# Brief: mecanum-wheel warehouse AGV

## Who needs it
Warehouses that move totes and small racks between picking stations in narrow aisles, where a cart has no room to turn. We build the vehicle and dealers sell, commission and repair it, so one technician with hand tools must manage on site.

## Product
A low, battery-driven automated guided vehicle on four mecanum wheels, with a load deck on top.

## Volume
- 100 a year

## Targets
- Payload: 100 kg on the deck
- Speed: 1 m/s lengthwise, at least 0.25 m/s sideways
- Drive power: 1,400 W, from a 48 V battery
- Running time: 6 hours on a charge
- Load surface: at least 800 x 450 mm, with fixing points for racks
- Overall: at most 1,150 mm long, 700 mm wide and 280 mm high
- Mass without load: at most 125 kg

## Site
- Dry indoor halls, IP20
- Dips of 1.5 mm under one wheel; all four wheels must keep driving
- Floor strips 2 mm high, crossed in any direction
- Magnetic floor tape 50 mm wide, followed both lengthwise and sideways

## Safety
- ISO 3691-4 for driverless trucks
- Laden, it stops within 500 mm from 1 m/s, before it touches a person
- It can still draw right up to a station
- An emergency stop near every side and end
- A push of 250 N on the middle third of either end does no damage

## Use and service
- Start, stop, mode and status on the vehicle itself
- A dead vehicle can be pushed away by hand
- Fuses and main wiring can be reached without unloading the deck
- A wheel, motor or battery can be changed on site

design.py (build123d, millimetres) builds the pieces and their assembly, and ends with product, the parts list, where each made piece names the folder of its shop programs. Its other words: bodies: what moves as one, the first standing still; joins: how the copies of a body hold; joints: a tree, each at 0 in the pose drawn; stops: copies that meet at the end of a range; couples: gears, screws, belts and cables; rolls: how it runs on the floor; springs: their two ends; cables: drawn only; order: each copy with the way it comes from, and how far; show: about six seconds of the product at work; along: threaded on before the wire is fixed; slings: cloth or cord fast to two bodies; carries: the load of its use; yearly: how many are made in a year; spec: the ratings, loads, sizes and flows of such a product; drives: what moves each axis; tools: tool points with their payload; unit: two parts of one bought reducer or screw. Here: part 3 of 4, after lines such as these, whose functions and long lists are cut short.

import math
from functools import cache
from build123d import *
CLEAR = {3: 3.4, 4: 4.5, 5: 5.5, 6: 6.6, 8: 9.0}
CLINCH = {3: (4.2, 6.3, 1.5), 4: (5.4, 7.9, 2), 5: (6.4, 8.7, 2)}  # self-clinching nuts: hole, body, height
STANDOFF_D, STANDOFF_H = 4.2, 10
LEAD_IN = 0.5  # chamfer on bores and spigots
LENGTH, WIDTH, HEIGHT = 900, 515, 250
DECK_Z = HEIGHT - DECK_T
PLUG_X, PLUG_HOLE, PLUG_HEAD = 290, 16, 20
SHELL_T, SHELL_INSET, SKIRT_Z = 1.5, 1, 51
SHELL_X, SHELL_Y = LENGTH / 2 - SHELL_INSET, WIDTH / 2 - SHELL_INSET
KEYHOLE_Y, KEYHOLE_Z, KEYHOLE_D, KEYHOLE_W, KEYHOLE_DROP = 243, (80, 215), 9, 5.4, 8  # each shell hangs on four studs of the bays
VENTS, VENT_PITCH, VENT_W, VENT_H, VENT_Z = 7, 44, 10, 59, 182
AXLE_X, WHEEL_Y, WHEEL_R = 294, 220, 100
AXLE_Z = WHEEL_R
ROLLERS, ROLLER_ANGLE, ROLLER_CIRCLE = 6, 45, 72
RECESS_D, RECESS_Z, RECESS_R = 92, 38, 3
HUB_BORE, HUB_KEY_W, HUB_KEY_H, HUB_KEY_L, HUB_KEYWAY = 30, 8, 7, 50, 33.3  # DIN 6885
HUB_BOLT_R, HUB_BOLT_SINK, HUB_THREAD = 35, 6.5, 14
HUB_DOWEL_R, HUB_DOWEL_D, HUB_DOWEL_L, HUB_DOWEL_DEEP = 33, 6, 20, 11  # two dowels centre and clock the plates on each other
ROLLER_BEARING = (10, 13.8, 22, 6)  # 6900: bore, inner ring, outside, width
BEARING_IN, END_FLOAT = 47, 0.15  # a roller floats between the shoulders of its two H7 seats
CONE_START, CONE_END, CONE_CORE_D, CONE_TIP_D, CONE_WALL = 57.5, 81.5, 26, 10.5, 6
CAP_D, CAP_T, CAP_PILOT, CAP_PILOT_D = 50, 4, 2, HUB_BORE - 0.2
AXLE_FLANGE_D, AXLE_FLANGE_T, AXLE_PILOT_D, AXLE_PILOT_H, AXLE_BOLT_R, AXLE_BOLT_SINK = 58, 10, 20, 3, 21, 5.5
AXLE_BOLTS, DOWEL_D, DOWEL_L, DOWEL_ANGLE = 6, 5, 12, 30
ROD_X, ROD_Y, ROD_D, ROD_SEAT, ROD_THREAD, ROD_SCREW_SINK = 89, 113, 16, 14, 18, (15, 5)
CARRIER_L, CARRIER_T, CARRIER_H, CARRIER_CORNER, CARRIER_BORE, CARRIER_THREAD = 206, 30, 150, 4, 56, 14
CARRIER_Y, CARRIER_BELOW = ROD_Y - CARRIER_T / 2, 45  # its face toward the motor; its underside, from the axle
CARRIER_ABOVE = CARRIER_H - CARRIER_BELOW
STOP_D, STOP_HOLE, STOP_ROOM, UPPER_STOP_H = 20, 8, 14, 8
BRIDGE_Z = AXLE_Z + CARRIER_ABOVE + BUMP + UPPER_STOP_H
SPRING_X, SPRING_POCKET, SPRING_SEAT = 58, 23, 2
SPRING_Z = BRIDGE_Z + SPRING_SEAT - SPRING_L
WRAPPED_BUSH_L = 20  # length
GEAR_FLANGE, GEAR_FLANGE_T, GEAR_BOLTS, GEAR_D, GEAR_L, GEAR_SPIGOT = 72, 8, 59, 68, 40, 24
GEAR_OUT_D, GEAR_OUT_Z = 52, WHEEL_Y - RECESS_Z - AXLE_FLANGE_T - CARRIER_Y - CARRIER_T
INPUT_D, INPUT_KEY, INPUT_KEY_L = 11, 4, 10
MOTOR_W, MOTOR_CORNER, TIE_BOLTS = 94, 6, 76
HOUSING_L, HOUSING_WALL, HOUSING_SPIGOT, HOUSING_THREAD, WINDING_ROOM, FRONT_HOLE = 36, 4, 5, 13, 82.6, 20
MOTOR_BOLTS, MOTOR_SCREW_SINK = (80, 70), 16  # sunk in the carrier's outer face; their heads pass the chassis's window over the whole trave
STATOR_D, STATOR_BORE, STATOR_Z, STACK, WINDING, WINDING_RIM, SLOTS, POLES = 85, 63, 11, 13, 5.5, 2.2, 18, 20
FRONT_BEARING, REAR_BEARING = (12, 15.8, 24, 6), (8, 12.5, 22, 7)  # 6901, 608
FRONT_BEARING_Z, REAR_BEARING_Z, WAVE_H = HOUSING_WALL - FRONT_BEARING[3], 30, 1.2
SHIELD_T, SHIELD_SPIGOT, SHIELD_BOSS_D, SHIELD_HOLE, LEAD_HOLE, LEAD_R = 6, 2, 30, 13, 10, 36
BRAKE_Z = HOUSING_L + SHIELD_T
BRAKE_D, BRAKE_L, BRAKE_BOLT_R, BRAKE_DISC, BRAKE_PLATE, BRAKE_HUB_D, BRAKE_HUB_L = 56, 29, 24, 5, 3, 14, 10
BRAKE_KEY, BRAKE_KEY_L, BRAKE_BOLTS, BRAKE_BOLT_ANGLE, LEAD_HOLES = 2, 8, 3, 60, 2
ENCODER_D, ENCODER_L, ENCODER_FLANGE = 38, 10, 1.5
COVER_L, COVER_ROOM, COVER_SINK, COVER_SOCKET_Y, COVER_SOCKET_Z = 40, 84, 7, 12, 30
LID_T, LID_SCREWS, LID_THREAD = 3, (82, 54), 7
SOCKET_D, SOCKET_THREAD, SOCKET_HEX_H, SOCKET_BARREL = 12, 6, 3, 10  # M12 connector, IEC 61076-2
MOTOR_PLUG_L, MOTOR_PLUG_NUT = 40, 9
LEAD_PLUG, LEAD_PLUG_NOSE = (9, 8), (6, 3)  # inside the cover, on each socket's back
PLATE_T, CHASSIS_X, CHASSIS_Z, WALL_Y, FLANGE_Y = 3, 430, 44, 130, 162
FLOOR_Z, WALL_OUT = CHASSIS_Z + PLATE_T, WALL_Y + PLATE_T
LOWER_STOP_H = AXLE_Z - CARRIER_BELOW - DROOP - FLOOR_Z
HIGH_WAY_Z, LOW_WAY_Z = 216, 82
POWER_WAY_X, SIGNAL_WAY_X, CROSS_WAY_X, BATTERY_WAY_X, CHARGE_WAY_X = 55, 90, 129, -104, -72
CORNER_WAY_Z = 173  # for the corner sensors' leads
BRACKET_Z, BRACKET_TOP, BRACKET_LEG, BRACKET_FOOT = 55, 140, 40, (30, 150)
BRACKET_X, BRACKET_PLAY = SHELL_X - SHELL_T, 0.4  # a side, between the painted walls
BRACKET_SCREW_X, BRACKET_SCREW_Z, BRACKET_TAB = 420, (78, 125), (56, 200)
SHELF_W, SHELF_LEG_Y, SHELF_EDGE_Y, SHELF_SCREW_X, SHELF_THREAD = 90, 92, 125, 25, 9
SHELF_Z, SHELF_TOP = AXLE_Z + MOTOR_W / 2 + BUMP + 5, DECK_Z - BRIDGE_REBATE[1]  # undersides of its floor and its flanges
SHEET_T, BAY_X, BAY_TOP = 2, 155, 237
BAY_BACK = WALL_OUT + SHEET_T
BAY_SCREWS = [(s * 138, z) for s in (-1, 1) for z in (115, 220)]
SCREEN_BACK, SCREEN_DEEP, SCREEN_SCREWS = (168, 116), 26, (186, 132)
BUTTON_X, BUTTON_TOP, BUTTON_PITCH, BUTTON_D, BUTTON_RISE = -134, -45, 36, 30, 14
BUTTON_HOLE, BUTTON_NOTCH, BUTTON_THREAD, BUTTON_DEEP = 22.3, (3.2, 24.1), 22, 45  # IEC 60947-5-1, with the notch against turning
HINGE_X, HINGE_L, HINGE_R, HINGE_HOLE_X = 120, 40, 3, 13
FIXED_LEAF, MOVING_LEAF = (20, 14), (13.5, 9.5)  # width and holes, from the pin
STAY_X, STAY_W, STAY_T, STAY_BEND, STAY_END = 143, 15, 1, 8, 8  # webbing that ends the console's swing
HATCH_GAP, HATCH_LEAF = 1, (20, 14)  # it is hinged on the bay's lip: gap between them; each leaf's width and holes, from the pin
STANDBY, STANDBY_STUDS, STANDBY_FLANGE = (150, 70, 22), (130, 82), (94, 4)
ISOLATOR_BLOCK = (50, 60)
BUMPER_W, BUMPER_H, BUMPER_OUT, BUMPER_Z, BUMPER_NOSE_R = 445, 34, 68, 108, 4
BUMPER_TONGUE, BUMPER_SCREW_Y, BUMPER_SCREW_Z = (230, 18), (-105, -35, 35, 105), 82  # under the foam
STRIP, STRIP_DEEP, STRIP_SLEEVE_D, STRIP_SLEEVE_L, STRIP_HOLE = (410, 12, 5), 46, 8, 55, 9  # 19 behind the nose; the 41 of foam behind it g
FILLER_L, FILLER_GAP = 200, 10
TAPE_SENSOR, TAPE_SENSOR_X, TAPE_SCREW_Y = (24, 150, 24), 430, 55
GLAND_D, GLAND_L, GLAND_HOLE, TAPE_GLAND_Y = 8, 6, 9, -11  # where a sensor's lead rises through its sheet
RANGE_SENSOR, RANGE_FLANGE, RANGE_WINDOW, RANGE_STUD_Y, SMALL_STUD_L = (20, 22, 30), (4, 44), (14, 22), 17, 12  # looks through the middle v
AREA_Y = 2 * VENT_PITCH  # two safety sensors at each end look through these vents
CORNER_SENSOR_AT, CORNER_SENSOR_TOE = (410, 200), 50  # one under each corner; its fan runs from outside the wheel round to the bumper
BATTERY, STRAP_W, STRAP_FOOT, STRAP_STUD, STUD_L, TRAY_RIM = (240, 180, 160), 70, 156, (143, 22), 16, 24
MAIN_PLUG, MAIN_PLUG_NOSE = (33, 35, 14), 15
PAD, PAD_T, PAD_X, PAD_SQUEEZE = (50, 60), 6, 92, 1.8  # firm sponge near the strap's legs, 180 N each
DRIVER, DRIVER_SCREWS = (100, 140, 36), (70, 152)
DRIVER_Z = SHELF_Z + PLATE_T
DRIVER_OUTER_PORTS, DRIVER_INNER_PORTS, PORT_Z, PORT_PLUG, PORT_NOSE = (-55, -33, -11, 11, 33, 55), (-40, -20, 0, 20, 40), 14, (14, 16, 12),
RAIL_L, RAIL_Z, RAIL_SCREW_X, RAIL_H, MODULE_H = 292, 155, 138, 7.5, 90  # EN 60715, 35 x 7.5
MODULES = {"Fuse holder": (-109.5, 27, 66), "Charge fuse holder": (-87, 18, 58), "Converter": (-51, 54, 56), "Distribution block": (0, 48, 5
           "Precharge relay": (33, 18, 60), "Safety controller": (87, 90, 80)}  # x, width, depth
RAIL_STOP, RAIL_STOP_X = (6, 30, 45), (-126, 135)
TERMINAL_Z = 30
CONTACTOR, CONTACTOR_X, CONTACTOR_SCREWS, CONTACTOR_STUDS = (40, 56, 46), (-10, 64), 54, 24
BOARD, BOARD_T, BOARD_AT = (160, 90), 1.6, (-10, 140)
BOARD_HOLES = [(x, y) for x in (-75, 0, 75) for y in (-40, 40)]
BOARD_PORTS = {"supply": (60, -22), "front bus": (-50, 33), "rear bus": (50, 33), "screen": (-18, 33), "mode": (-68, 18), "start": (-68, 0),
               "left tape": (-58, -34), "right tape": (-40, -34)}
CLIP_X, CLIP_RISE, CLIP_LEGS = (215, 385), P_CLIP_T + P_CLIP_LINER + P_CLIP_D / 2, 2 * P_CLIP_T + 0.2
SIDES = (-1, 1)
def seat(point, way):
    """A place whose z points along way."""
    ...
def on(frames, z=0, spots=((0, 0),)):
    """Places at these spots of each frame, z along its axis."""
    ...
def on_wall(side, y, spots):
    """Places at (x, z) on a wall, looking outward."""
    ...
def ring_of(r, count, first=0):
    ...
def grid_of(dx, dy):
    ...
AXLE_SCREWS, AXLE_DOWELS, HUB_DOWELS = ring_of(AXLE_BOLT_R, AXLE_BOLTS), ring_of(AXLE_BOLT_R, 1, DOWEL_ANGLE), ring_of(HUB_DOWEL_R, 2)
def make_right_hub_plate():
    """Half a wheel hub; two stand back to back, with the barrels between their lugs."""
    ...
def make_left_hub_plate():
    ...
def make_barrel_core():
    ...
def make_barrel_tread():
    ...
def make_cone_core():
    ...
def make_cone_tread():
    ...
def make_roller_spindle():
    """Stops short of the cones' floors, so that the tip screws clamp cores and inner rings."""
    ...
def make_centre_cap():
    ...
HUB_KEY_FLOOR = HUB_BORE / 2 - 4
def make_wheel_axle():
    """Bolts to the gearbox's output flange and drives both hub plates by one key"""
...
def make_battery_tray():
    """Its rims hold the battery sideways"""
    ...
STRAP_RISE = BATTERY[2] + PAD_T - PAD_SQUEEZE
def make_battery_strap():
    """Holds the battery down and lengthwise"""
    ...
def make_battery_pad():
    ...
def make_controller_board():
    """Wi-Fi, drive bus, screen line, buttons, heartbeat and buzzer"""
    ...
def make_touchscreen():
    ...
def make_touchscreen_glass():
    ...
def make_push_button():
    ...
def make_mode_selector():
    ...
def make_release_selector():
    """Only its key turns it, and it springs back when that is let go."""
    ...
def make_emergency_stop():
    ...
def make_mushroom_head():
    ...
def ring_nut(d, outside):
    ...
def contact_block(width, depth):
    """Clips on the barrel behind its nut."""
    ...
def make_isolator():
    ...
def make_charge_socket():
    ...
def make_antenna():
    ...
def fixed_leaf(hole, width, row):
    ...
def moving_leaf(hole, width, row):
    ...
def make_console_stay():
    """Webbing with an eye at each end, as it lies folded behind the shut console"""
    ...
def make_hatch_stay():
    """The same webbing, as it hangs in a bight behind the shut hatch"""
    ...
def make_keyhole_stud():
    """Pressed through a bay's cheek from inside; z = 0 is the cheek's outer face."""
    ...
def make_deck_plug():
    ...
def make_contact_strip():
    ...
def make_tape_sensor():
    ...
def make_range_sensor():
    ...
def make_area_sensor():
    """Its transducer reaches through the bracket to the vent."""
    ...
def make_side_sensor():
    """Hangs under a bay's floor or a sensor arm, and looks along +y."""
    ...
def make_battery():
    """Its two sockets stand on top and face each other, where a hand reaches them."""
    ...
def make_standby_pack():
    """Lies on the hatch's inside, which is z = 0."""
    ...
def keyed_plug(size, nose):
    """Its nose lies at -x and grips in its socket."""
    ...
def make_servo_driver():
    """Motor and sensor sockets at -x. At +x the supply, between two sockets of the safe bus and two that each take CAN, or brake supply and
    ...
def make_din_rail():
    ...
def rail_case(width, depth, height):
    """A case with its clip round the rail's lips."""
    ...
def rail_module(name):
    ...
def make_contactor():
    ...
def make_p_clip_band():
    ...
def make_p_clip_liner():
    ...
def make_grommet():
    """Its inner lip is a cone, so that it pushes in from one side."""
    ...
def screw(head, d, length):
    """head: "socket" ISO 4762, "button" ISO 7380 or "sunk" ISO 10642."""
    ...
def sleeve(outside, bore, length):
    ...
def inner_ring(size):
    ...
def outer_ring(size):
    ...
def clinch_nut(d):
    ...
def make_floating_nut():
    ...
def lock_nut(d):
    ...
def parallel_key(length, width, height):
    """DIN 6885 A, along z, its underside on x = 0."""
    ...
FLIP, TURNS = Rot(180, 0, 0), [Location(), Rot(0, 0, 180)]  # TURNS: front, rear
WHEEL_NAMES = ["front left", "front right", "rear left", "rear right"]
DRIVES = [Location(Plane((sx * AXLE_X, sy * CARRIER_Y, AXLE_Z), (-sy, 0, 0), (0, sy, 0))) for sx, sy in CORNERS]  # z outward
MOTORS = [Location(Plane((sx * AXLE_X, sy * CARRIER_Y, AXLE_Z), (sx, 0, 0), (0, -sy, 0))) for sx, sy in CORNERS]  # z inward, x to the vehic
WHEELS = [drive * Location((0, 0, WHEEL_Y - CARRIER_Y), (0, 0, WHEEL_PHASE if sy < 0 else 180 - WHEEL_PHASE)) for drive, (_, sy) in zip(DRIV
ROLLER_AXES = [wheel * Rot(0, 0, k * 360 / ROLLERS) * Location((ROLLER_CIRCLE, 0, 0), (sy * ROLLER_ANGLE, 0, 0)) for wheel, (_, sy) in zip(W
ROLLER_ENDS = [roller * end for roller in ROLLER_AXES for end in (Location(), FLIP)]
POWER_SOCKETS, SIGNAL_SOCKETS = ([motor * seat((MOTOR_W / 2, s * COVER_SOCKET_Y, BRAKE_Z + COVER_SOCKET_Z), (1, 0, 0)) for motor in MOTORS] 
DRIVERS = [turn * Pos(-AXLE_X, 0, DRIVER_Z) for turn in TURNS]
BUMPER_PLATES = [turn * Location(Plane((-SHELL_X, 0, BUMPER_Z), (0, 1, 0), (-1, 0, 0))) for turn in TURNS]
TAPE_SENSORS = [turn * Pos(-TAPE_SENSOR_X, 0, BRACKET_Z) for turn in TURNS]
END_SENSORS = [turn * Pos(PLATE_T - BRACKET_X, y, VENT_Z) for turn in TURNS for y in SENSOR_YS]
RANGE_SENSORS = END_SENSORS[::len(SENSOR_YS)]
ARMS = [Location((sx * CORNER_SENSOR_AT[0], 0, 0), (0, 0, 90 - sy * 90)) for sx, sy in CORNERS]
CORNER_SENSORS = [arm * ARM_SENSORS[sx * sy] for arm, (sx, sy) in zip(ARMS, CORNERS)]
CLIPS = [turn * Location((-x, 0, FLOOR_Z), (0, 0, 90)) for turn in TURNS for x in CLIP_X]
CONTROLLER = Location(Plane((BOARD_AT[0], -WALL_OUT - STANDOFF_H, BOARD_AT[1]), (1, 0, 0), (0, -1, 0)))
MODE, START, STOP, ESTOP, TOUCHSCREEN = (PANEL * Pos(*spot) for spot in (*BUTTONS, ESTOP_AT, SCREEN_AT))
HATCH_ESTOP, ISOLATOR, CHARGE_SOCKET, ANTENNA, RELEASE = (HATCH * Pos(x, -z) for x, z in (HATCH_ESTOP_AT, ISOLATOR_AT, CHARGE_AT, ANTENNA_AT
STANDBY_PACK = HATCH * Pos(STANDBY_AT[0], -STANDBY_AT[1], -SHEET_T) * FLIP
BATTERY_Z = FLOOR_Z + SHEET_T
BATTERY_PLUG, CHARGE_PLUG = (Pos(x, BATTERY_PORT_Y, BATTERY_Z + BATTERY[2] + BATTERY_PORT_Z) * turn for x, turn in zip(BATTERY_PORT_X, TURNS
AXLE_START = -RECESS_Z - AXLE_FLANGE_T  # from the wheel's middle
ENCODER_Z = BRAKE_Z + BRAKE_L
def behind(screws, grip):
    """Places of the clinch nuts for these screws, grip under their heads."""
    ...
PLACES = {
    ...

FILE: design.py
    "Bracket screw": [turn * place for turn in TURNS for side in SIDES for place in on_wall(side, WALL_OUT + PLATE_T, [(-BRACKET_SCREW_X, z) for z in BRACKET_SCREW_Z])],
    "Sensor arm": ARMS,
    "Corner sensor": CORNER_SENSORS,

    "Corner sensor screw": on(CORNER_SENSORS, PLATE_T, SIDE_SCREWS),
    "Tape sensor": TAPE_SENSORS,
    "Tape sensor screw": on(TAPE_SENSORS, PLATE_T, TAPE_SCREWS),
    "Range sensor": RANGE_SENSORS,
    "Area sensor": [sensor for k, sensor in enumerate(END_SENSORS) if k % len(SENSOR_YS)],
    "Sensor stud": [sensor * seat((-PLATE_T, s * RANGE_STUD_Y, 0), (1, 0, 0)) for sensor in END_SENSORS for s in SIDES],
    "Sensor nut": [sensor * seat((RANGE_FLANGE[0], s * RANGE_STUD_Y, 0), (1, 0, 0)) for sensor in END_SENSORS for s in SIDES],
    "Clip band": CLIPS,
    "Clip liner": CLIPS,
    "Clip screw": on([Location()], FLOOR_Z + CLIP_LEGS, CLIP_SCREWS),

    "Carrier": DRIVES,
    "Guide bush": [Pos(x, y, AXLE_Z) * end * Location((0, 0, reach - LEAD_IN - WRAPPED_BUSH_L), (0, 0, 90))  # joints out of the load
                   for x, y in RODS for end, reach in ((FLIP, CARRIER_BELOW), (Location(), CARRIER_ABOVE))],
    "Guide rod": [Pos(x, y, FLOOR_Z) for x, y in RODS],
    "Suspension spring": on(BRIDGES, SPRING_Z - BRIDGE_Z, [(s * SPRING_X, 0) for s in SIDES]),
    "Spring bridge": BRIDGES,
    "Upper stop": [bridge * FLIP for bridge in BRIDGES],
    "Rod top screw": [Pos(x, y, DECK_Z - ROD_SCREW_SINK[1]) for x, y in RODS],
    "Rod screw": [Pos(x, y, CHASSIS_Z) * FLIP for x, y in RODS],
    "Bridge screw": [place for side in SIDES for place in on_wall(side, WALL_OUT, BRIDGE_BOLTS)],

    "Motor housing": MOTORS,
    "Stator stack": on(MOTORS, STATOR_Z),
    "Stator windings": on(MOTORS, STATOR_Z),
    "Hall board": on(MOTORS, STATOR_Z),
    "Magnet rotor": on(MOTORS, MAGNET_Z),
    "Rotor shaft": MOTORS,
    "Front bearing outer ring": on(MOTORS, FRONT_BEARING_Z),
    "Front bearing inner ring": on(MOTORS, FRONT_BEARING_Z),
    "Rear bearing outer ring": on(MOTORS, REAR_BEARING_Z),
    "Rear bearing inner ring": on(MOTORS, REAR_BEARING_Z),
    "Wave washer": on(MOTORS, REAR_BEARING_Z + REAR_BEARING[3]),
    "End shield": on(MOTORS, HOUSING_L),
    "Lead bush": on(MOTORS, BRAKE_Z, LEAD_WAYS),
    "Input key": on(MOTORS, SHAFT_KEYS[0][0], [(SHAFT_KEYS[0][3], 0)]),
    "Brake key": on(MOTORS, SHAFT_KEYS[1][0], [(SHAFT_KEYS[1][3], 0)]),
    "Brake body": on(MOTORS, BRAKE_Z),
    "Brake armature": on(MOTORS, BRAKE_Z),
    "Brake disc": on(MOTORS, BRAKE_Z),
    "Encoder case": on(MOTORS, ENCODER_Z),
    "Encoder disc": on(MOTORS, ENCODER_Z),
    "Brake screw": on(MOTORS, ENCODER_Z + ENCODER_FLANGE, BRAKE_SCREWS),
    "Motor cover": on(MOTORS, BRAKE_Z),
    "Tie bolt": on(MOTORS, BRAKE_Z + COVER_L - COVER_SINK, grid_of(TIE_BOLTS, TIE_BOLTS)),
    "Power socket": POWER_SOCKETS,
    "Signal socket": SIGNAL_SOCKETS,
    "Power lead plug": on(POWER_SOCKETS, -SOCKET_THREAD),
    "Signal lead plug": on(SIGNAL_SOCKETS, -SOCKET_THREAD),
    "Motor lid": on(MOTORS, BRAKE_Z + COVER_L),
    "Lid screw": on(MOTORS, BRAKE_Z + COVER_L + LID_T, grid_of(*LID_SCREWS)),
    "Motor screw": on(DRIVES, CARRIER_T - MOTOR_SCREW_SINK, grid_of(*MOTOR_BOLTS)),
    "Power plug": on(POWER_SOCKETS, SOCKET_HEX_H + SOCKET_BARREL - MOTOR_PLUG_NUT),
    "Signal plug": on(SIGNAL_SOCKETS, SOCKET_HEX_H + SOCKET_BARREL - MOTOR_PLUG_NUT),
    "Gearbox case": on(DRIVES, CARRIER_T),
    "Gearbox input": on([motor * FLIP for motor in MOTORS], CARRIER_T),
    "Gearbox output": on(WHEELS, AXLE_START - GEAR_OUT_Z),
    "Gearbox screw": on(DRIVES, CARRIER_T + GEAR_FLANGE_T, grid_of(GEAR_BOLTS, GEAR_BOLTS)),

    "Axle dowel": [place * Rot(0, 0, DOWEL_ANGLE) for place in on(WHEELS, AXLE_START, AXLE_DOWELS)],
    "Wheel axle": on(WHEELS, AXLE_START),
    "Axle screw": on(WHEELS, -RECESS_Z - AXLE_BOLT_SINK, AXLE_SCREWS),
    "Hub key": on(WHEELS, 0, [(HUB_KEY_FLOOR, 0)]),
    "Right hub plate": [wheel * half for wheel in WHEELS[0::2] for half in (Location(), FLIP)],
    "Left hub plate": [wheel * half for wheel in WHEELS[1::2] for half in (Location(), FLIP)],
    "Hub dowel": on(WHEELS, -HUB_DOWEL_L / 2, HUB_DOWELS),
    "Hub screw": [place for wheel, (_, sy) in zip(WHEELS, CORNERS)
                  for place in on([wheel, wheel * FLIP], RECESS_Z - HUB_BOLT_SINK, ring_of(HUB_BOLT_R, ROLLERS // 2, -sy * 180 / ROLLERS))],
    "Roller bearing outer ring": on(ROLLER_ENDS, BEARING_IN),
    "Roller bearing inner ring": on(ROLLER_ENDS, BEARING_IN),
    "Roller spindle": ROLLER_AXES,
    "Barrel core": ROLLER_AXES,
    "Barrel tread": ROLLER_AXES,
    "Cone core": on(ROLLER_ENDS, CONE_START),
    "Cone tread": on(ROLLER_ENDS, CONE_START),
    "Tip screw": on(ROLLER_ENDS, CONE_END),
    "Centre cap": on(WHEELS, RECESS_Z),
    "Cap screw": on(WHEELS, RECESS_Z + CAP_T),

    "Driver shelf": [turn * Pos(-AXLE_X, 0) for turn in TURNS],
    "Shelf screw": on(BRIDGES, SHELF_TOP + PLATE_T - BRIDGE_Z, [(s * SHELF_SCREW_X, 0) for s in SIDES]),
    "Servo driver": DRIVERS,
    "Driver screw": on(DRIVERS, PLATE_T, grid_of(*DRIVER_SCREWS)),
    "Driver plug": [driver * Pos(s * DRIVER[0] / 2, y, PORT_Z) * TURNS[s < 0] for driver in DRIVERS for s, row in ((-1, DRIVER_OUTER_PORTS), (1, DRIVER_INNER_PORTS)) for y in row],

    "Console bay": [Location()],
    "Service bay": [Location()],
    "Bay nut": [Pos(x, y, DECK_Z - SHEET_T) * FLIP for x, y in BAY_TOP_SCREWS],
    "Bay screw": [place for side in SIDES for place in on_wall(side, BAY_BACK, BAY_SCREWS)],
    "Keyhole stud": [seat((s * BAY_X, side * KEYHOLE_Y, z), (s, 0, 0)) for side in SIDES for s in SIDES for z in KEYHOLE_Z],
    "Side tape sensor": list(SIDE_TAPES.values()),
    "Side sensor": [sensor for side in SIDES for sensor in SIDE_SENSORS[side]],
    "Side sensor screw": [place for side in SIDES for place in on([SIDE_TAPES[side]], SHEET_T, TAPE_SCREWS) + on(SIDE_SENSORS[side], SHEET_T, SIDE_SCREWS)],
    "Standoff": on_wall(-1, WALL_OUT, BOARD_POSTS),
    "Controller board": [CONTROLLER],
    "Board screw": on([CONTROLLER], BOARD_T, BOARD_HOLES),
    "DIN rail": [Pos(0, BAY_BACK, RAIL_Z)],
    **{name: [Pos(x, BAY_BACK, RAIL_Z)] for name, (x, _, _) in MODULES.items()},
    "Rail stop": [Pos(x, BAY_BACK, RAIL_Z) for x in RAIL_STOP_X],
    "Rail screw": on_wall(1, BAY_BACK + 1, RAIL_SCREWS),
    "Contactor": [Pos(x, BAY_BACK, LOW_WAY_Z) for x in CONTACTOR_X],
    "Contactor screw": on_wall(1, BAY_BACK + SHEET_T, CONTACTOR_HOLES),

    "Shell": TURNS,
    "Bumper plate": BUMPER_PLATES,
    "Contact strip": on(BUMPER_PLATES, PLATE_T + STRIP_DEEP - STRIP[2]),
    "Bumper filler": [place * Rot(90, 0, 0) for place in on(BUMPER_PLATES, PLATE_T, [(s * (FILLER_L + FILLER_GAP) / 2, 0) for s in SIDES])],
    "Bumper": [turn * Pos(-SHELL_X - PLATE_T, 0, BUMPER_Z) for turn in TURNS],
    "Bumper screw": on(BUMPER_PLATES, PLATE_T, [(y, BUMPER_Z - BUMPER_SCREW_Z) for y in BUMPER_SCREW_Y]),

    "Battery tray": [Pos(0, 0, FLOOR_Z)],
    "Battery": [Pos(0, 0, BATTERY_Z)],
    "Battery strap": [Pos(0, 0, BATTERY_Z)],
    "Battery pad": [Pos(s * PAD_X, 0, BATTERY_Z + STRAP_RISE) for s in SIDES],
    "Strap stud": on([Location()], CHASSIS_Z, STRAP_STUDS),
    "Strap nut": on([Location()], BATTERY_Z + SHEET_T, STRAP_STUDS),
    "Battery plug": [BATTERY_PLUG],
    "Charge plug": [CHARGE_PLUG],

    "Control panel": [PANEL],
    "Touchscreen": [TOUCHSCREEN],
    "Touchscreen glass": [TOUCHSCREEN],
    "Screen screw": on([TOUCHSCREEN * FLIP], SHEET_T, grid_of(*SCREEN_SCREWS)),
    "Mode selector": [MODE],
    "Start button": [START],
    "Stop button": [STOP],
    "Emergency stop": [ESTOP, HATCH_ESTOP],
    "Mushroom head": [ESTOP, HATCH_ESTOP],
    "Ring nut": [MODE, START, STOP, ESTOP],
    "Contact block": [MODE, START, STOP],
    "Emergency contact block": [ESTOP, HATCH_ESTOP],
    "Hinge fixed leaf": [hinge * FOLDED for hinge in HINGES],
    "Hinge moving leaf": HINGES,
    "Leaf screw": on(HINGES, SHEET_T - HINGE_R, [(s * HINGE_HOLE_X, -MOVING_LEAF[1]) for s in SIDES]),
    "Hinge screw": on([Location()], DECK_Z, HINGE_SCREWS),
    "Panel screw": lip_screws(-1),
    "Console stay": [Location()],
    "Stay stud": STAY_STUDS,
    "Stay nut": on(STAY_STUDS, SHEET_T + STAY_T),

    "Hatch": [Location()],
    "Emergency nut": [HATCH_ESTOP],
    "Isolator": [ISOLATOR],
    "Isolator nut": [ISOLATOR],
    "Isolator block": [ISOLATOR],
    "Charge socket": [CHARGE_SOCKET],
    "Charge socket nut": [CHARGE_SOCKET],
    "Antenna": [ANTENNA],
    "Antenna nut": [ANTENNA],
    "Release selector": [RELEASE],
    "Release nut": [RELEASE],
    "Release block": [RELEASE],
    "Standby pack": [STANDBY_PACK],
    "Standby stud": on([STANDBY_PACK], -SHEET_T, grid_of(*STANDBY_STUDS)),
    "Standby nut": on([STANDBY_PACK], STANDBY_FLANGE[1], grid_of(*STANDBY_STUDS)),
    "Hatch fixed leaf": HATCH_HINGES,
    "Hatch moving leaf": HATCH_HINGES,
    "Hatch leaf screw": on(HATCH_LEAF_SCREWS, SHEET_T),
    "Hatch hinge screw": on(HATCH_LIP_SCREWS, SHEET_T),
    "Hatch stay": [Location()],
    "Hatch stay stud": HATCH_STAY_STUDS,
    "Hatch stay nut": on(HATCH_STAY_STUDS, SHEET_T + STAY_T),
    "Hatch screw": HATCH_TOP_SCREWS,

    "Deck": [Pos(0, 0, DECK_Z)],
    "Deck screw": on([Location()], HEIGHT, DECK_SCREWS),
    "Deck plug": [Pos(s * PLUG_X, 0, HEIGHT) for s in SIDES],
    "Deck mat": [Pos(0, 0, HEIGHT)],
}
PLACES.update({
    "Wall nut": [*behind(PLACES["Bay screw"], SHEET_T + PLATE_T), *behind(PLACES["Rail screw"], 1 + SHEET_T + PLATE_T)],
    "Contactor nut": behind(PLACES["Contactor screw"], 2 * SHEET_T + PLATE_T),
    "Clip nut": behind(PLACES["Clip screw"], CLIP_LEGS + PLATE_T),
    "Bracket nut": behind(PLACES["Bracket screw"], 3 * PLATE_T + BRACKET_PLAY),
    "Bumper nut": behind(PLACES["Bumper screw"], 2 * PLATE_T + SHELL_T),
    "Driver nut": behind(PLACES["Driver screw"], 2 * PLATE_T),
    "Panel nut": behind(PLACES["Panel screw"], 2 * SHEET_T),
    "Hatch nut": behind(PLACES["Hatch screw"] + PLACES["Hatch hinge screw"], 2 * SHEET_T),
    "Hatch leaf nut": behind(PLACES["Hatch leaf screw"], 2 * SHEET_T),
    "Leaf nut": behind(PLACES["Leaf screw"], 2 * SHEET_T),
    "Hinge nut": behind(PLACES["Hinge screw"], 2 * SHEET_T),
})
CLINCH_NUTS = {  # thread, and the sheet that each is pressed into
    "Wall nut": (5, "Chassis"), "Contactor nut": (4, "Chassis"), "Clip nut": (5, "Chassis"), "Bracket nut": (5, "End bracket"), "Bumper nut": (5, "End bracket"),
    "Driver nut": (4, "Driver shelf"), "Panel nut": (4, "Console bay"), "Hatch nut": (4, "Service bay"), "Leaf nut": (3, "Control panel"), "Hinge nut": (3, "Hinge fixed leaf"),
    "Hatch leaf nut": (4, "Hatch"),
}

# All screws of wheels, drives, suspension and chassis go in with medium thread locker; the joins list only their threads
SCREWS = {  # head, thread, length
    "Bracket screw": ("button", 5, 12), "Tape sensor screw": ("button", 4, 10), "Side sensor screw": ("button", 4, 10), "Corner sensor screw": ("button", 4, 10), "Clip screw": ("button", 5, 8),
    "Rod screw": ("button", 8, 16), "Rod top screw": ("button", 8, 16), "Bridge screw": ("button", 6, 16), "Brake screw": ("socket", 3, 35),
    "Tie bolt": ("socket", 5, 50), "Lid screw": ("sunk", 3, 8), "Motor screw": ("socket", 5, 25),
    "Gearbox screw": ("socket", 6, 20), "Axle screw": ("socket", 5, 14), "Hub screw": ("socket", 6, 45), "Tip screw": ("sunk", 4, 16),
    "Cap screw": ("sunk", 6, 20), "Shelf screw": ("button", 5, 10), "Driver screw": ("button", 4, 8), "Bay screw": ("button", 5, 8),
    "Board screw": ("button", 3, 6), "Rail screw": ("button", 5, 10), "Contactor screw": ("button", 4, 10), "Bumper screw": ("button", 5, 12),
    "Screen screw": ("button", 4, 8), "Leaf screw": ("button", 3, 6), "Hinge screw": ("sunk", 3, 6),
    "Panel screw": ("button", 4, 8), "Hatch screw": ("button", 4, 8), "Hatch leaf screw": ("button", 4, 8), "Hatch hinge screw": ("button", 4, 8), "Deck screw": ("sunk", 5, 14),
}


def where(place):
    return [round(v, 4) for v in place.position]


def heading(place, way=(0, 0, 1)):
    return [round(v, 6) + 0.0 for v in (place * Pos(*way)).position - place.position]


if __name__ == "__main__":
    def placed(piece, name):
        return [place * piece for place in PLACES[name]]

    assembly = Compound(children=[
        *placed(make_chassis(), "Chassis"),  # Chassis
        *placed(make_floating_nut(), "Flange nut"),  # Flange nut
        *placed(make_grommet(), "Grommet"),  # Grommet
        *placed(bump_stop(LOWER_STOP_H), "Lower stop"),  # Lower stop
        *placed(make_end_bracket(), "End bracket"),  # End bracket
        *placed(screw(*SCREWS["Bracket screw"]), "Bracket screw"),  # Bracket screw
        *placed(make_sensor_arm(), "Sensor arm"),  # Sensor arm
        *placed(make_side_sensor(), "Corner sensor"),  # Corner sensor
        *placed(screw(*SCREWS["Corner sensor screw"]), "Corner sensor screw"),  # Corner sensor screw
        *placed(make_tape_sensor(), "Tape sensor"),  # Tape sensor
        *placed(screw(*SCREWS["Tape sensor screw"]), "Tape sensor screw"),  # Tape sensor screw
        *placed(make_range_sensor(), "Range sensor"),  # Range sensor
        *placed(make_area_sensor(), "Area sensor"),  # Area sensor
        *placed(sleeve(3, 0, SMALL_STUD_L), "Sensor stud"),  # Sensor stud
        *placed(lock_nut(3), "Sensor nut"),  # Sensor nut
        *placed(make_p_clip_band(), "Clip band"),  # Clip band
        *placed(make_p_clip_liner(), "Clip liner"),  # Clip liner
        *placed(screw(*SCREWS["Clip screw"]), "Clip screw"),  # Clip screw
        *placed(make_carrier(), "Carrier"),  # Carrier
        *placed(make_wrapped_bush_bush(), "Guide bush"),  # Guide bush
        *placed(make_guide_rod(), "Guide rod"),  # Guide rod
        *placed(screw(*SCREWS["Rod screw"]), "Rod screw"),  # Rod screw
        *placed(make_suspension_spring(), "Suspension spring"),  # Suspension spring
        *placed(make_spring_bridge(), "Spring bridge"),  # Spring bridge
        *placed(screw(*SCREWS["Rod top screw"]), "Rod top screw"),  # Rod top screw
        *placed(screw(*SCREWS["Bridge screw"]), "Bridge screw"),  # Bridge screw
        *placed(make_motor_housing(), "Motor housing"),  # Motor housing
        *placed(make_stator_stack(), "Stator stack"),  # Stator stack
        *placed(make_stator_windings(), "Stator windings"),  # Stator windings
        *placed(make_hall_board(), "Hall board"),  # Hall board
        *placed(make_magnet_rotor(), "Magnet rotor"),  # Magnet rotor
        *placed(make_rotor_shaft(), "Rotor shaft"),  # Rotor shaft
        *placed(outer_ring(FRONT_BEARING), "Front bearing outer ring"),  # Front bearing outer ring
        *placed(inner_ring(FRONT_BEARING), "Front bearing inner ring"),  # Front bearing inner ring
        *placed(outer_ring(REAR_BEARING), "Rear bearing outer ring"),  # Rear bearing outer ring
        *placed(inner_ring(REAR_BEARING), "Rear bearing inner ring"),  # Rear bearing inner ring
        *placed(make_wave_washer(), "Wave washer"),  # Wave washer
        *placed(make_end_shield(), "End shield"),  # End shield
        *placed(make_lead_bush(), "Lead bush"),  # Lead bush
        *placed(parallel_key(INPUT_KEY_L, INPUT_KEY, INPUT_KEY), "Input key"),  # Input key
        *placed(parallel_key(BRAKE_KEY_L, BRAKE_KEY, BRAKE_KEY), "Brake key"),  # Brake key
        *placed(make_brake_body(), "Brake body"),  # Brake body
        *placed(make_brake_armature(), "Brake armature"),  # Brake armature
        *placed(make_brake_disc(), "Brake disc"),  # Brake disc
        *placed(make_encoder_case(), "Encoder case"),  # Encoder case
        *placed(make_encoder_disc(), "Encoder disc"),  # Encoder disc
        *placed(screw(*SCREWS["Brake screw"]), "Brake screw"),  # Brake screw
        *placed(make_motor_cover(), "Motor cover"),  # Motor cover
        *placed(screw(*SCREWS["Tie bolt"]), "Tie bolt"),  # Tie bolt
        *placed(make_motor_socket(), "Power socket"),  # Power socket
        *placed(make_motor_socket(), "Signal socket"),  # Signal socket
        *placed(make_lead_plug(), "Power lead plug"),  # Power lead plug
        *placed(make_lead_plug(), "Signal lead plug"),  # Signal lead plug
        *placed(make_motor_lid(), "Motor lid"),  # Motor lid
        *placed(screw(*SCREWS["Lid screw"]), "Lid screw"),  # Lid screw
        *placed(screw(*SCREWS["Motor screw"]), "Motor screw"),  # Motor screw
        *placed(make_motor_plug(), "Power plug"),  # Power plug
        *placed(make_motor_plug(), "Signal plug"),  # Signal plug
        *placed(make_gearbox_case(), "Gearbox case"),  # Gearbox case
        *placed(make_gearbox_input(), "Gearbox input"),  # Gearbox input
        *placed(make_gearbox_output(), "Gearbox output"),  # Gearbox output
        *placed(screw(*SCREWS["Gearbox screw"]), "Gearbox screw"),  # Gearbox screw
        *placed(make_axle_dowel(), "Axle dowel"),  # Axle dowel
        *placed(make_wheel_axle(), "Wheel axle"),  # Wheel axle
        *placed(screw(*SCREWS["Axle screw"]), "Axle screw"),  # Axle screw
        *placed(parallel_key(HUB_KEY_L, HUB_KEY_W, HUB_KEY_H), "Hub key"),  # Hub key
        *placed(make_right_hub_plate(), "Right hub plate"),  # Right hub plate
        *placed(make_left_hub_plate(), "Left hub plate"),  # Left hub plate
        *placed(sleeve(HUB_DOWEL_D, 0, HUB_DOWEL_L), "Hub dowel"),  # Hub dowel
        *placed(screw(*SCREWS["Hub screw"]), "Hub screw"),  # Hub screw
        *placed(outer_ring(ROLLER_BEARING), "Roller bearing outer ring"),  # Roller bearing outer ring
        *placed(inner_ring(ROLLER_BEARING), "Roller bearing inner ring"),  # Roller bearing inner ring
        *placed(make_roller_spindle(), "Roller spindle"),  # Roller spindle
        *placed(make_barrel_core(), "Barrel core"),  # Barrel core
        *placed(make_barrel_tread(), "Barrel tread"),  # Barrel tread
        *placed(make_cone_core(), "Cone core"),  # Cone core
        *placed(make_cone_tread(), "Cone tread"),  # Cone tread
        *placed(screw(*SCREWS["Tip screw"]), "Tip screw"),  # Tip screw
        *placed(make_centre_cap(), "Centre cap"),  # Centre cap
        *placed(screw(*SCREWS["Cap screw"]), "Cap screw"),  # Cap screw
        *placed(make_driver_shelf(), "Driver shelf"),  # Driver shelf
        *placed(bump_stop(UPPER_STOP_H), "Upper stop"),  # Upper stop
        *placed(screw(*SCREWS["Shelf screw"]), "Shelf screw"),  # Shelf screw
        *placed(make_servo_driver(), "Servo driver"),  # Servo driver
        *placed(screw(*SCREWS["Driver screw"]), "Driver screw"),  # Driver screw
        *placed(keyed_plug(PORT_PLUG, PORT_NOSE), "Driver plug"),  # Driver plug
        *placed(make_console_bay(), "Console bay"),  # Console bay
        *placed(make_service_bay(), "Service bay"),  # Service bay
        *placed(make_floating_nut(), "Bay nut"),  # Bay nut
        *placed(screw(*SCREWS["Bay screw"]), "Bay screw"),  # Bay screw
        *placed(make_keyhole_stud(), "Keyhole stud"),  # Keyhole stud
        *placed(make_tape_sensor(), "Side tape sensor"),  # Side tape sensor
        *placed(make_side_sensor(), "Side sensor"),  # Side sensor
        *placed(screw(*SCREWS["Side sensor screw"]), "Side sensor screw"),  # Side sensor screw
        *placed(sleeve(STANDOFF_D, 3, STANDOFF_H), "Standoff"),  # Standoff
        *placed(make_controller_board(), "Controller board"),  # Controller board
        *placed(screw(*SCREWS["Board screw"]), "Board screw"),  # Board screw
        *placed(make_din_rail(), "DIN rail"),  # DIN rail
        *placed(rail_module("Fuse holder"), "Fuse holder"),  # Fuse holder
        *placed(rail_module("Charge fuse holder"), "Charge fuse holder"),  # Charge fuse holder
        *placed(rail_module("Converter"), "Converter"),  # Converter
        *placed(rail_module("Distribution block"), "Distribution block"),  # Distribution block
        *placed(rail_module("Precharge relay"), "Precharge relay"),  # Precharge relay
        *placed(rail_module("Safety controller"), "Safety controller"),  # Safety controller
        *placed(rail_case(*RAIL_STOP), "Rail stop"),  # Rail stop
        *placed(screw(*SCREWS["Rail screw"]), "Rail screw"),  # Rail screw
        *placed(make_contactor(), "Contactor"),  # Contactor
        *placed(screw(*SCREWS["Contactor screw"]), "Contactor screw"),  # Contactor screw
        *placed(make_shell(), "Shell"),  # Shell
        *placed(make_bumper_plate(), "Bumper plate"),  # Bumper plate
        *placed(make_contact_strip(), "Contact strip"),  # Contact strip
        *placed(make_bumper_filler(), "Bumper filler"),  # Bumper filler
        *placed(make_bumper(), "Bumper"),  # Bumper
        *placed(screw(*SCREWS["Bumper screw"]), "Bumper screw"),  # Bumper screw
        *placed(make_battery_tray(), "Battery tray"),  # Battery tray
        *placed(make_battery(), "Battery"),  # Battery
        *placed(make_battery_strap(), "Battery strap"),  # Battery strap
        *placed(make_battery_pad(), "Battery pad"),  # Battery pad

        *placed(sleeve(6, 0, STUD_L), "Strap stud"),  # Strap stud
        *placed(lock_nut(6), "Strap nut"),  # Strap nut
        *placed(keyed_plug(MAIN_PLUG, MAIN_PLUG_NOSE), "Battery plug"),  # Battery plug
        *placed(keyed_plug(PORT_PLUG, PORT_NOSE), "Charge plug"),  # Charge plug
        *placed(make_control_panel(), "Control panel"),  # Control panel
        *placed(make_touchscreen(), "Touchscreen"),  # Touchscreen
        *placed(make_touchscreen_glass(), "Touchscreen glass"),  # Touchscreen glass
        *placed(screw(*SCREWS["Screen screw"]), "Screen screw"),  # Screen screw
        *placed(make_mode_selector(), "Mode selector"),  # Mode selector
        *placed(make_push_button(), "Start button"),  # Start button
        *placed(make_push_button(), "Stop button"),  # Stop button
        *placed(make_emergency_stop(), "Emergency stop"),  # Emergency stop
        *placed(make_mushroom_head(), "Mushroom head"),  # Mushroom head
        *placed(ring_nut(BUTTON_THREAD, BUTTON_D), "Ring nut"),  # Ring nut
        *placed(contact_block(BUTTON_D, BUTTON_DEEP), "Contact block"),  # Contact block
        *placed(contact_block(BUTTON_D, BUTTON_DEEP), "Emergency contact block"),  # Emergency contact block
        *placed(fixed_leaf(CLINCH[3][0], *FIXED_LEAF), "Hinge fixed leaf"),  # Hinge fixed leaf
        *placed(moving_leaf(CLEAR[3], *MOVING_LEAF), "Hinge moving leaf"),  # Hinge moving leaf
        *placed(screw(*SCREWS["Leaf screw"]), "Leaf screw"),  # Leaf screw
        *placed(screw(*SCREWS["Hinge screw"]), "Hinge screw"),  # Hinge screw
        *placed(screw(*SCREWS["Panel screw"]), "Panel screw"),  # Panel screw
        *placed(make_console_stay(), "Console stay"),  # Console stay
        *placed(sleeve(3, 0, SMALL_STUD_L), "Stay stud"),  # Stay stud
        *placed(lock_nut(3), "Stay nut"),  # Stay nut
        *placed(make_hatch(), "Hatch"),  # Hatch
        *placed(ring_nut(BUTTON_THREAD, BUTTON_D), "Emergency nut"),  # Emergency nut
        *placed(make_isolator(), "Isolator"),  # Isolator
        *placed(ring_nut(BUTTON_THREAD, BUTTON_D), "Isolator nut"),  # Isolator nut
        *placed(contact_block(*ISOLATOR_BLOCK), "Isolator block"),  # Isolator block
        *placed(make_charge_socket(), "Charge socket"),  # Charge socket
        *placed(ring_nut(20, 27), "Charge socket nut"),  # Charge socket nut
        *placed(make_antenna(), "Antenna"),  # Antenna
        *placed(ring_nut(12, 19), "Antenna nut"),  # Antenna nut
        *placed(make_release_selector(), "Release selector"),  # Release selector
        *placed(ring_nut(BUTTON_THREAD, BUTTON_D), "Release nut"),  # Release nut
        *placed(contact_block(BUTTON_D, BUTTON_DEEP), "Release block"),  # Release block
        *placed(make_standby_pack(), "Standby pack"),  # Standby pack
        *placed(sleeve(3, 0, SMALL_STUD_L), "Standby stud"),  # Standby stud
        *placed(lock_nut(3), "Standby nut"),  # Standby nut
        *placed(fixed_leaf(CLEAR[4], *HATCH_LEAF), "Hatch fixed leaf"),  # Hatch fixed leaf
        *placed(moving_leaf(CLEAR[4], *HATCH_LEAF), "Hatch moving leaf"),  # Hatch moving leaf
        *placed(screw(*SCREWS["Hatch leaf screw"]), "Hatch leaf screw"),  # Hatch leaf screw
        *placed(screw(*SCREWS["Hatch hinge screw"]), "Hatch hinge screw"),  # Hatch hinge screw
        *placed(make_hatch_stay(), "Hatch stay"),  # Hatch stay
        *placed(sleeve(3, 0, SMALL_STUD_L), "Hatch stay stud"),  # Hatch stay stud
        *placed(lock_nut(3), "Hatch stay nut"),  # Hatch stay nut
        *placed(screw(*SCREWS["Hatch screw"]), "Hatch screw"),  # Hatch screw
        *placed(make_deck(), "Deck"),  # Deck
        *placed(screw(*SCREWS["Deck screw"]), "Deck screw"),  # Deck screw
        *placed(make_deck_plug(), "Deck plug"),  # Deck plug
        *placed(make_deck_mat(), "Deck mat"),  # Deck mat
        *placed(clinch_nut(5), "Wall nut"),  # Wall nut
        *placed(clinch_nut(4), "Contactor nut"),  # Contactor nut
        *placed(clinch_nut(5), "Clip nut"),  # Clip nut
        *placed(clinch_nut(5), "Bracket nut"),  # Bracket nut
        *placed(clinch_nut(5), "Bumper nut"),  # Bumper nut
        *placed(clinch_nut(4), "Driver nut"),  # Driver nut
        *placed(clinch_nut(4), "Panel nut"),  # Panel nut
        *placed(clinch_nut(4), "Hatch nut"),  # Hatch nut
        *placed(clinch_nut(4), "Hatch leaf nut"),  # Hatch leaf nut
        *placed(clinch_nut(3), "Leaf nut"),  # Leaf nut
        *placed(clinch_nut(3), "Hinge nut"),  # Hinge nut
    ])


# ---------------------------------------------------------------- cables

# 48 V drive rail, 37 A rated and 74 A for seconds: battery (80 A), 40 A gG fuse, isolator, two contactors in series and the
#   distribution block in 10 mm2; from there 6 mm2 pairs to the front and the rear servo driver. The first contactor closes on an open
#   circuit; the precharge relay then fills the drivers' capacitors through 10 ohm (5 A, 0.3 s) before the second closes across it.
# 24 V control rail, 4 A: the converter is fed from the first contactor's input stud. It feeds the safety controller,
#   which passes 24 V on to the safety sensors and to the controller board (0.6 A; its regulator gives 3.3 V), and from there to screen and driver logic.
# 24 V brake rail, 1.5 A, both contactor coils, the precharge relay and the drivers' safe torque off: safety outputs.
#   The drivers hold the open brakes at half voltage, which keeps brake and encoder cool under their cover.
# Safe bus (CANopen Safety): one cable from the safety controller to each driver, whose second socket has the terminating plug. A driver checks
#   each encoder against its motor's Hall sensors and sends both wheels' speeds with their signs; it takes back the orders to slow and to stop.
#   From the four speeds the safety controller works out lengthwise, sideways and turning speed, limits each, and selects the fields.
#   A second such bus, with 24 V in its cables, runs through the four area, four side and four corner sensors: field out, status back.
# Fields, in mm from each sensor. Only those that lead are on, and a speed is released only while its field is clear.
#   A field stop takes 0.15 s of delay and 2 m/s2 from the motors (laden, 10 N m a wheel lengthwise and 18 sideways).
#   lengthwise to 1 m/s     area sensors 800, which is 730 beyond the nose; it stops in 400. What stands within 1500 slows it to 0.3 m/s
#   lengthwise to 0.3 m/s   area sensors 500, which cover the whole width; it stops in 68
#   creeping to 0.08 m/s    the strip, and corner sensors 90, which end just short of the nose, so that it can draw right up to a station.
#                           Only at this speed does the strip guard alone: it stops in 13, and has 15 of the foam's 20 left once it has switched
#   sideways to 0.3 m/s     side sensors 400 and corner sensors 300, which overlap and reach 200 beyond the wheels from nose to nose; it stops in 68.
#                           These fields and this limit hold whenever a corner moves sideways by more than a tenth of the lengthwise speed
#   turning to 0.5 rad/s    all twelve, as at 0.3 m/s, which the corners then nearly reach
#   The side and corner fans pass 7 degrees or more outside the wheels and 2 under the skirt; laden and braking, they meet the floor beyond 500.
# Field stop: the drivers ramp down and hold (safe stop 2); contactors and brakes stay as they are. The field stays selected until it has been
#   clear for 2 s; then the board, which reads the drivers' state, sounds its buzzer and drives on by itself.
# Latched stop: either emergency stop (two channels, the two in series), stop button, either bumper strip, the charge socket's pilot, the brake
#   release, the board's heartbeat, a bus fault, or a speed over its limit or ramp. Each drops the contactors, and the springs close the brakes:
#   0.15 s and 4 m/s2 take 275 from 1 m/s. Power comes back only when the start button is pressed and let go on the safety controller's
#   monitored reset input, and both contactors' mirror contacts have closed.
# Backing off: in manual mode, which is limited to 0.3 m/s, and while start is held, the vehicle creeps away from a pressed strip or a field that is taken.
# Pushing: while the release's key is held turned, one contact opens the safety circuit and another feeds the four brakes from the standby pack,
#   which the 24 V rail keeps charged. That feed runs through the third contact of the hatch's and of the console's emergency stop, and through
#   the safety controller's standstill relay (closed at rest or when dead, held open above 0.3 m/s), to the drivers' release inputs.
#   So letting go of the key, or either emergency stop, closes the brakes, and the key can't open them at speed.
# Each motor: three phases and the brake pair in its power cable, Hall sensors, encoder and the winding's thermistor in its signal cable, to the driver above it.
#   The driver limits it to 9.2 A, and to 18.4 A for two seconds, which the 16 A plug and the 1.5 mm2 cores bear, and stops it before the winding reaches 130 C.
# End tape sensors and range sensors: inputs of the nearer driver. Drivers and side tape sensors: CAN to the controller board,
#   which carries both of the bus's 120 ohm terminators. Screen: RS485.
# Selector, start and stop: one contact each to the safety controller, in the emergency stop's cable, and one to the controller board.
# Charge socket, 8 A: through a 10 A fuse to the battery's charge port, which lets no current out. A plugged-in charger bridges the pilot.
# Hatch: emergency stop, release and pilot share one cable to the safety controller. It, the isolator's two leads and those of
#   charge socket, standby pack and antenna each run some way along the hinges, and twist there; with the hatch down each has 40 or more to spare.
# Every lead to the console has a loop, so that the console swings up with its leads on.

RED, BLUE, SHEATH, SIGNAL, SAFETY, POWER, BUS = "red rubber", "blue rubber", "black rubber", "grey rubber", "yellow rubber", "orange rubber", "purple rubber"
MAIN_D, FEED_D, CONTROL_D, WIRE_D, MOTOR_POWER_D, MOTOR_SIGNAL_D, PHASE_D = 6.5, 4.6, 4, 3, 7.5, 6, 1.8
BEND = 3.3  # radius, in cable diameters
PLUG_Z = DRIVER_Z + PORT_Z
INNER_PLUG_X, OUTER_PLUG_X = (AXLE_X + s * (DRIVER[0] / 2 + PORT_PLUG[0]) for s in SIDES)
MODULE_BOTTOM, MODULE_TOP = (RAIL_Z + s * MODULE_H / 2 for s in SIDES)
LOWER_ROW, UPPER_ROW = (RAIL_Z + s * TERMINAL_Z for s in SIDES)
_, CHARGE_FUSE_Y, CONVERTER_Y, BLOCK_Y, PRECHARGE_Y, SAFETY_Y = (BAY_BACK + RAIL_H + depth - 2 for _, _, depth in MODULES.values())  # their terminals
STUDS, STUD_FACE = [x + s * CONTACTOR_STUDS / 2 for x in CONTACTOR_X for s in SIDES], BAY_BACK + CONTACTOR[1] + 6
LANE_X, LANE_Y = 172, 104  # round the battery and its strap
FRONT_LANE_Y, HATCH_LANE_Y, LOOP_Z, FLOOR_LANE_Z = 236, 258, 226, 68  # in front of the switchgear, behind the standby pack, over the modules, over the bays' floors
HINGE_LANES = ((259, 84), (265, 78), (272, 85), (279, 92))  # y and z, along the hatch's hinges
CONSOLE_LANES = (-175, -197)
CROSSING = {"console": (0, -4.2), "supply": (-2.3, 4.3), "antenna": (5, 0), "tape": (-5, -0.2), "sensors": (2.6, 4.5)}  # each lead's place in the grommets


def lead(d, finish, *corners, body="frame", frame=Location()):
    """A cable along straight runs, bent round each corner."""
    line = [(frame * Pos(*corner)).position for corner in corners]
    ways = [(b - a).normalized() for a, b in zip(line, line[1:])]
    through = [(line[0], ways[0])]
    for corner, before, after in zip(line[1:], ways, ways[1:]):
        trim = BEND * d * math.tan(math.radians(before.get_angle(after)) / 2)
        through += [(corner - before * trim, before), (corner + after * trim, after)]
    through.append((line[-1], ways[-1]))
    return {"d": d, "finish": finish, "through": [[body, [round(v, 2) for v in point], [round(v, 4) for v in way]] for point, way in through]}


def handed(cable, body, points=2):
    """Hands a cable's last points to a flap."""
    for point in cable["through"][-points:]:
        point[0] = body
    return cable


def motor_leads(i):
    """Inside one motor, and the two loops from its plugs up to the driver, which take up the suspension's travel."""
    (sx, sy), inside = CORNERS[i], {"body": f"{WHEEL_NAMES[i]} carrier", "frame": MOTORS[i]}
    top, level, back, side = STATOR_Z + STACK + WINDING, BRAKE_Z + COVER_SOCKET_Z, MOTOR_W / 2 - SOCKET_THREAD - LEAD_PLUG[1], COVER_SOCKET_Y + LEAD_PLUG[0] / 2
    leads = [lead(PHASE_D, colour, (LEAD_R - 1.7, k, top), (LEAD_R - 1.7, k, BRAKE_Z + 6 + k), (LEAD_R + k, -COVER_SOCKET_Y, level - 12 + k), (LEAD_R + k, -COVER_SOCKET_Y, level - LEAD_PLUG[0] / 2), **inside)
             for k, colour in ((-2, RED), (0, SAFETY), (2, BLUE))]
    leads += [lead(2, SHEATH, (0, -BRAKE_D / 2, level - 10), (0, -LEAD_R - 1, level - 10), (20, -30, level), (back + 1.5, -side, level), **inside),
              lead(WIRE_D, SIGNAL, (math.sqrt(ENCODER_D ** 2 / 4 - COVER_SOCKET_Y ** 2), COVER_SOCKET_Y, level + 2.5), (back, COVER_SOCKET_Y, level + 2.5), **inside),
              lead(2.2, SIGNAL, (-LEAD_R, 0, top + 1.2), (-LEAD_R, 0, level - 12), (-18, 32, level - 6), (18, 32, level), (back + 1.5, side, level), **inside)]
    for k, (plug, d, colour) in enumerate((("Power plug", MOTOR_POWER_D, POWER), ("Signal plug", MOTOR_SIGNAL_D, SIGNAL))):
        start = where(PLACES[plug][i] * Pos(0, 0, MOTOR_PLUG_L))
        end = [sx * OUTER_PLUG_X, -sy * DRIVER_OUTER_PORTS[k], PLUG_Z]
        bight = [start[0] + sx * (PLUG_Z - start[2]) / 2, (start[1] + end[1]) / 2, (PLUG_Z + start[2]) / 2]
        leads.append({"d": d, "finish": colour, "through": [[inside["body"], start, [sx, 0, 0]], ["frame", bight, [0, sy * 0.2, 1]],
                                                            ["frame", [start[0], end[1], PLUG_Z], [-sx, 0, 0]], ["frame", end, [-sx, 0, 0]]]})
    return leads


def port(name, rise=0):
    return where(CONTROLLER * Pos(*BOARD_PORTS[name], BOARD_T + rise))


def terminal(button, reach=0, corner=(1, 1)):
    return where(button * Pos(corner[0] * BUTTON_D / 4, corner[1] * BUTTON_D / 4, 3 - BUTTON_DEEP - reach))


def end_leads(s):
    """Supply, both buses, brake rail, bumper and sensors of the front (-1) or the rear (1)."""
    high, turn = HIGH_WAY_Z, TURNS[s > 0]

    def mirrored(*corners):
        return [(s * x, y, z) for x, y, z in corners]

    def along_wall(way, lane, leave):
        return mirrored((way, lane, high), (leave, lane, high))

    def to_driver(x, y):
        return mirrored((x, y, PLUG_Z), (INNER_PLUG_X, y, PLUG_Z))

    def from_safety(x, lane, z=high, rear_lane=175):
        if s > 0:
            return [(x, rear_lane, MODULE_TOP), (x, rear_lane, z)]
        return [(x - 30, lane, MODULE_TOP), (x - 30, lane, z), (-x, lane, z)]

    def from_corner(side):
        (x, y), down, z = CORNER_SENSOR_AT, WALL_OUT + 15, CORNER_WAY_Z
        return mirrored(*[(a, side * b, c) for a, b, c in ((x, y, BRACKET_Z + GLAND_L), (x, y, BRACKET_Z + 20), (x, down, BRACKET_Z + 20), (x, down, z), (x, AREA_Y, z), (back, AREA_Y, z))])

    leads = []
    for k, colour in zip(SIDES, (RED, BLUE)):
        x, y, way = 18 - 3 * k, 164 + 3 * k, POWER_WAY_X + 2.6 * k
        leads.append(lead(FEED_D, colour, *mirrored((x, y, MODULE_TOP), (x, y, high), (way, y, high)), *along_wall(way, 96.5 + 2.6 * k, 135 + 3 * k), *to_driver(185 + 3 * k, 3 * k)))
    brake, edge, upper, clipped, rise = SIGNAL_WAY_X - 4.7, SIGNAL_WAY_X + 4.5, high + 5, FLOOR_Z + CLIP_RISE, CLIP_X[1] + 23
    back, strip = BRACKET_X - PLATE_T - RANGE_SENSOR[0], SHELL_X + PLATE_T + STRIP_DEEP - STRIP[2] - STRIP_SLEEVE_L
    return [*leads,
            lead(4.5, SAFETY, *from_safety(brake, 200), *along_wall(brake, LANE_Y, 148), *to_driver(205, DRIVER_INNER_PORTS[4])),
            lead(4.5, SAFETY, *from_safety(SIGNAL_WAY_X, 192, upper, 184), *mirrored((SIGNAL_WAY_X, LANE_Y - 1, upper), (146, LANE_Y - 1, upper)), *to_driver(200, DRIVER_INNER_PORTS[3])),  # safe bus
            lead(CONTROL_D, SAFETY, *from_safety(SIGNAL_WAY_X, 207), *along_wall(SIGNAL_WAY_X, LANE_Y + 5, 158), *mirrored((212, AREA_Y - 7, VENT_Z), (back, AREA_Y - 7, VENT_Z))),
            lead(CONTROL_D, SAFETY, *mirrored(*[(x, y, VENT_Z + 9) for x, y in ((back, AREA_Y), (back - 18, AREA_Y), (back - 18, -AREA_Y), (back, -AREA_Y))])),  # on to the second area sensor
            *[lead(WIRE_D, SHEATH, *from_corner(side)) for side in SIDES],  # and from each area sensor to the corner sensor beside it
            lead(CONTROL_D, SAFETY, *from_safety(edge, 214), *along_wall(edge, LANE_Y + 9.5, LANE_X + 11),
                 *mirrored((LANE_X + 11, LANE_Y + 9.5, clipped), (LANE_X + 11, 0, clipped), (rise, 0, clipped), (rise, 0, BUMPER_Z), (strip, 0, BUMPER_Z))),
            lead(5, BUS, *[port("front bus" if s < 0 else "rear bus", rise) for rise in (0, 32)], (s * SIGNAL_WAY_X, port("screen", 32)[1], high),
                 *along_wall(SIGNAL_WAY_X, -LANE_Y - 4, 148), *to_driver(205, DRIVER_INNER_PORTS[0])),
            lead(CONTROL_D, SIGNAL, (-back, 0, VENT_Z), (14 - back, 0, VENT_Z), *[(-x, DRIVER_OUTER_PORTS[3], PLUG_Z) for x in (OUTER_PLUG_X + 22, OUTER_PLUG_X)], frame=turn),
            lead(CONTROL_D, SIGNAL, (-TAPE_SENSOR_X, TAPE_GLAND_Y, BRACKET_Z + GLAND_L), (-TAPE_SENSOR_X, TAPE_GLAND_Y, 135), (-400, DRIVER_OUTER_PORTS[2], PLUG_Z),
                 (-OUTER_PLUG_X, DRIVER_OUTER_PORTS[2], PLUG_Z), frame=turn)]


def across(name, start, end):
    """From y = start in the service bay, behind the battery's strap, to y = end in the console bay."""
    dx, dz = CROSSING[name]
    way, lane, y = CROSS_WAY_X + dx, LANE_X + dx, LANE_Y + dx
    return [(a, b, LOW_WAY_Z + dz) for a, b in ((way, start), (way, y), (lane, y), (lane, -y), (way, -y), (way, end))]


def from_battery(plug, length, offset, fall, lane, way):
    """From a plug on the battery, down beside it, and along the wall to its grommet."""
    x, y, z = where(plug * Pos(length, offset))
    return [(x, y, z), (fall - math.copysign(lane - y, fall - x), y, z), (fall, lane, z), (fall, lane, LOW_WAY_Z), (way, lane, LOW_WAY_Z)]


def bay_leads():
    low, plus, minus, stud_top = LOW_WAY_Z, BATTERY_WAY_X - 3.5, BATTERY_WAY_X + 3.5, (STUD_FACE - 3, LOW_WAY_Z + 5.5)
    fuse, charge, side = MODULES["Fuse holder"][0], MODULES["Charge fuse holder"][0], CONTACTOR_X[1] + CONTACTOR[0] / 2
    return [
        lead(MAIN_D, RED, *from_battery(BATTERY_PLUG, MAIN_PLUG[0], -8, 16, 98, plus), (plus, 175, low), (fuse, 175, MODULE_BOTTOM)),  # battery to fuse
        lead(MAIN_D, RED, (STUDS[1], STUD_FACE, low), (STUDS[1], 222, low), (STUDS[2], 222, low), (STUDS[2], STUD_FACE, low)),  # first contactor to the second
        lead(MAIN_D, RED, (STUDS[3], STUD_FACE, low), (STUDS[3], 242, low), (12, 242, LOWER_ROW), (12, BLOCK_Y, LOWER_ROW)),  # to the distribution block
        lead(MAIN_D, BLUE, *from_battery(BATTERY_PLUG, MAIN_PLUG[0], 8, 4, 105, minus), (minus, 222, low), (-12, 222, LOWER_ROW), (-12, BLOCK_Y, LOWER_ROW)),  # return
        *[lead(WIRE_D, RED, (stud, *stud_top), (stud, stud_top[0], rise), (pin, y, rise), (pin, y, LOWER_ROW), (pin, PRECHARGE_Y, LOWER_ROW))
          for stud, pin, rise, y in ((STUDS[2], 30, 99, 213), (STUDS[3], 36, 104, 214))],  # precharge, across the second contactor
        lead(WIRE_D, SAFETY, (51, SAFETY_Y, UPPER_ROW), (51, 231, UPPER_ROW), (30, 231, UPPER_ROW), (30, PRECHARGE_Y, UPPER_ROW)),  # its coil
        lead(5, SHEATH, *from_battery(CHARGE_PLUG, PORT_PLUG[0], 0, 22, 111.5, CHARGE_WAY_X), (CHARGE_WAY_X, 165, low), (charge, 165, MODULE_BOTTOM)),  # charge port to its fuse
        lead(WIRE_D, RED, (STUDS[0], *stud_top), (STUDS[0], stud_top[0], 100), (-45, 210, 104), (-45, 210, LOWER_ROW), (-45, CONVERTER_Y, LOWER_ROW)),  # converter in
        lead(WIRE_D, BLUE, (-38, CONVERTER_Y, UPPER_ROW), (-38, 212, UPPER_ROW), (-15, 212, UPPER_ROW), (-15, BLOCK_Y, UPPER_ROW)),
        lead(CONTROL_D, SHEATH, (-60, CONVERTER_Y, UPPER_ROW), (-60, 220, UPPER_ROW), (-10, 220, UPPER_ROW), (20, 238, UPPER_ROW - 4), (60, 238, UPPER_ROW - 4), (60, SAFETY_Y, UPPER_ROW - 4)),  # 24 V out
        *[lead(WIRE_D, SAFETY, (pin, SAFETY_Y, LOWER_ROW + 4), (pin, y, LOWER_ROW + 4), (a, y, low + 14), (a, STUD_FACE - 6, low + 14))
          for pin, y, a in ((50, 231, CONTACTOR_X[0]), (60, 234.5, CONTACTOR_X[0] + 8))],  # first contactor's coil and mirror contact
        *[lead(WIRE_D, SAFETY, (105, y, MODULE_BOTTOM), (105, y, low + 13), (side, y, low + 13)) for y in (160, 175)],  # the second's
        lead(CONTROL_D, SHEATH, (123, SAFETY_Y, LOWER_ROW), (123, 237, LOWER_ROW), *across("supply", 237, port("supply", 40)[1]), port("supply", 40), port("supply"))]  # supply, status and heartbeat
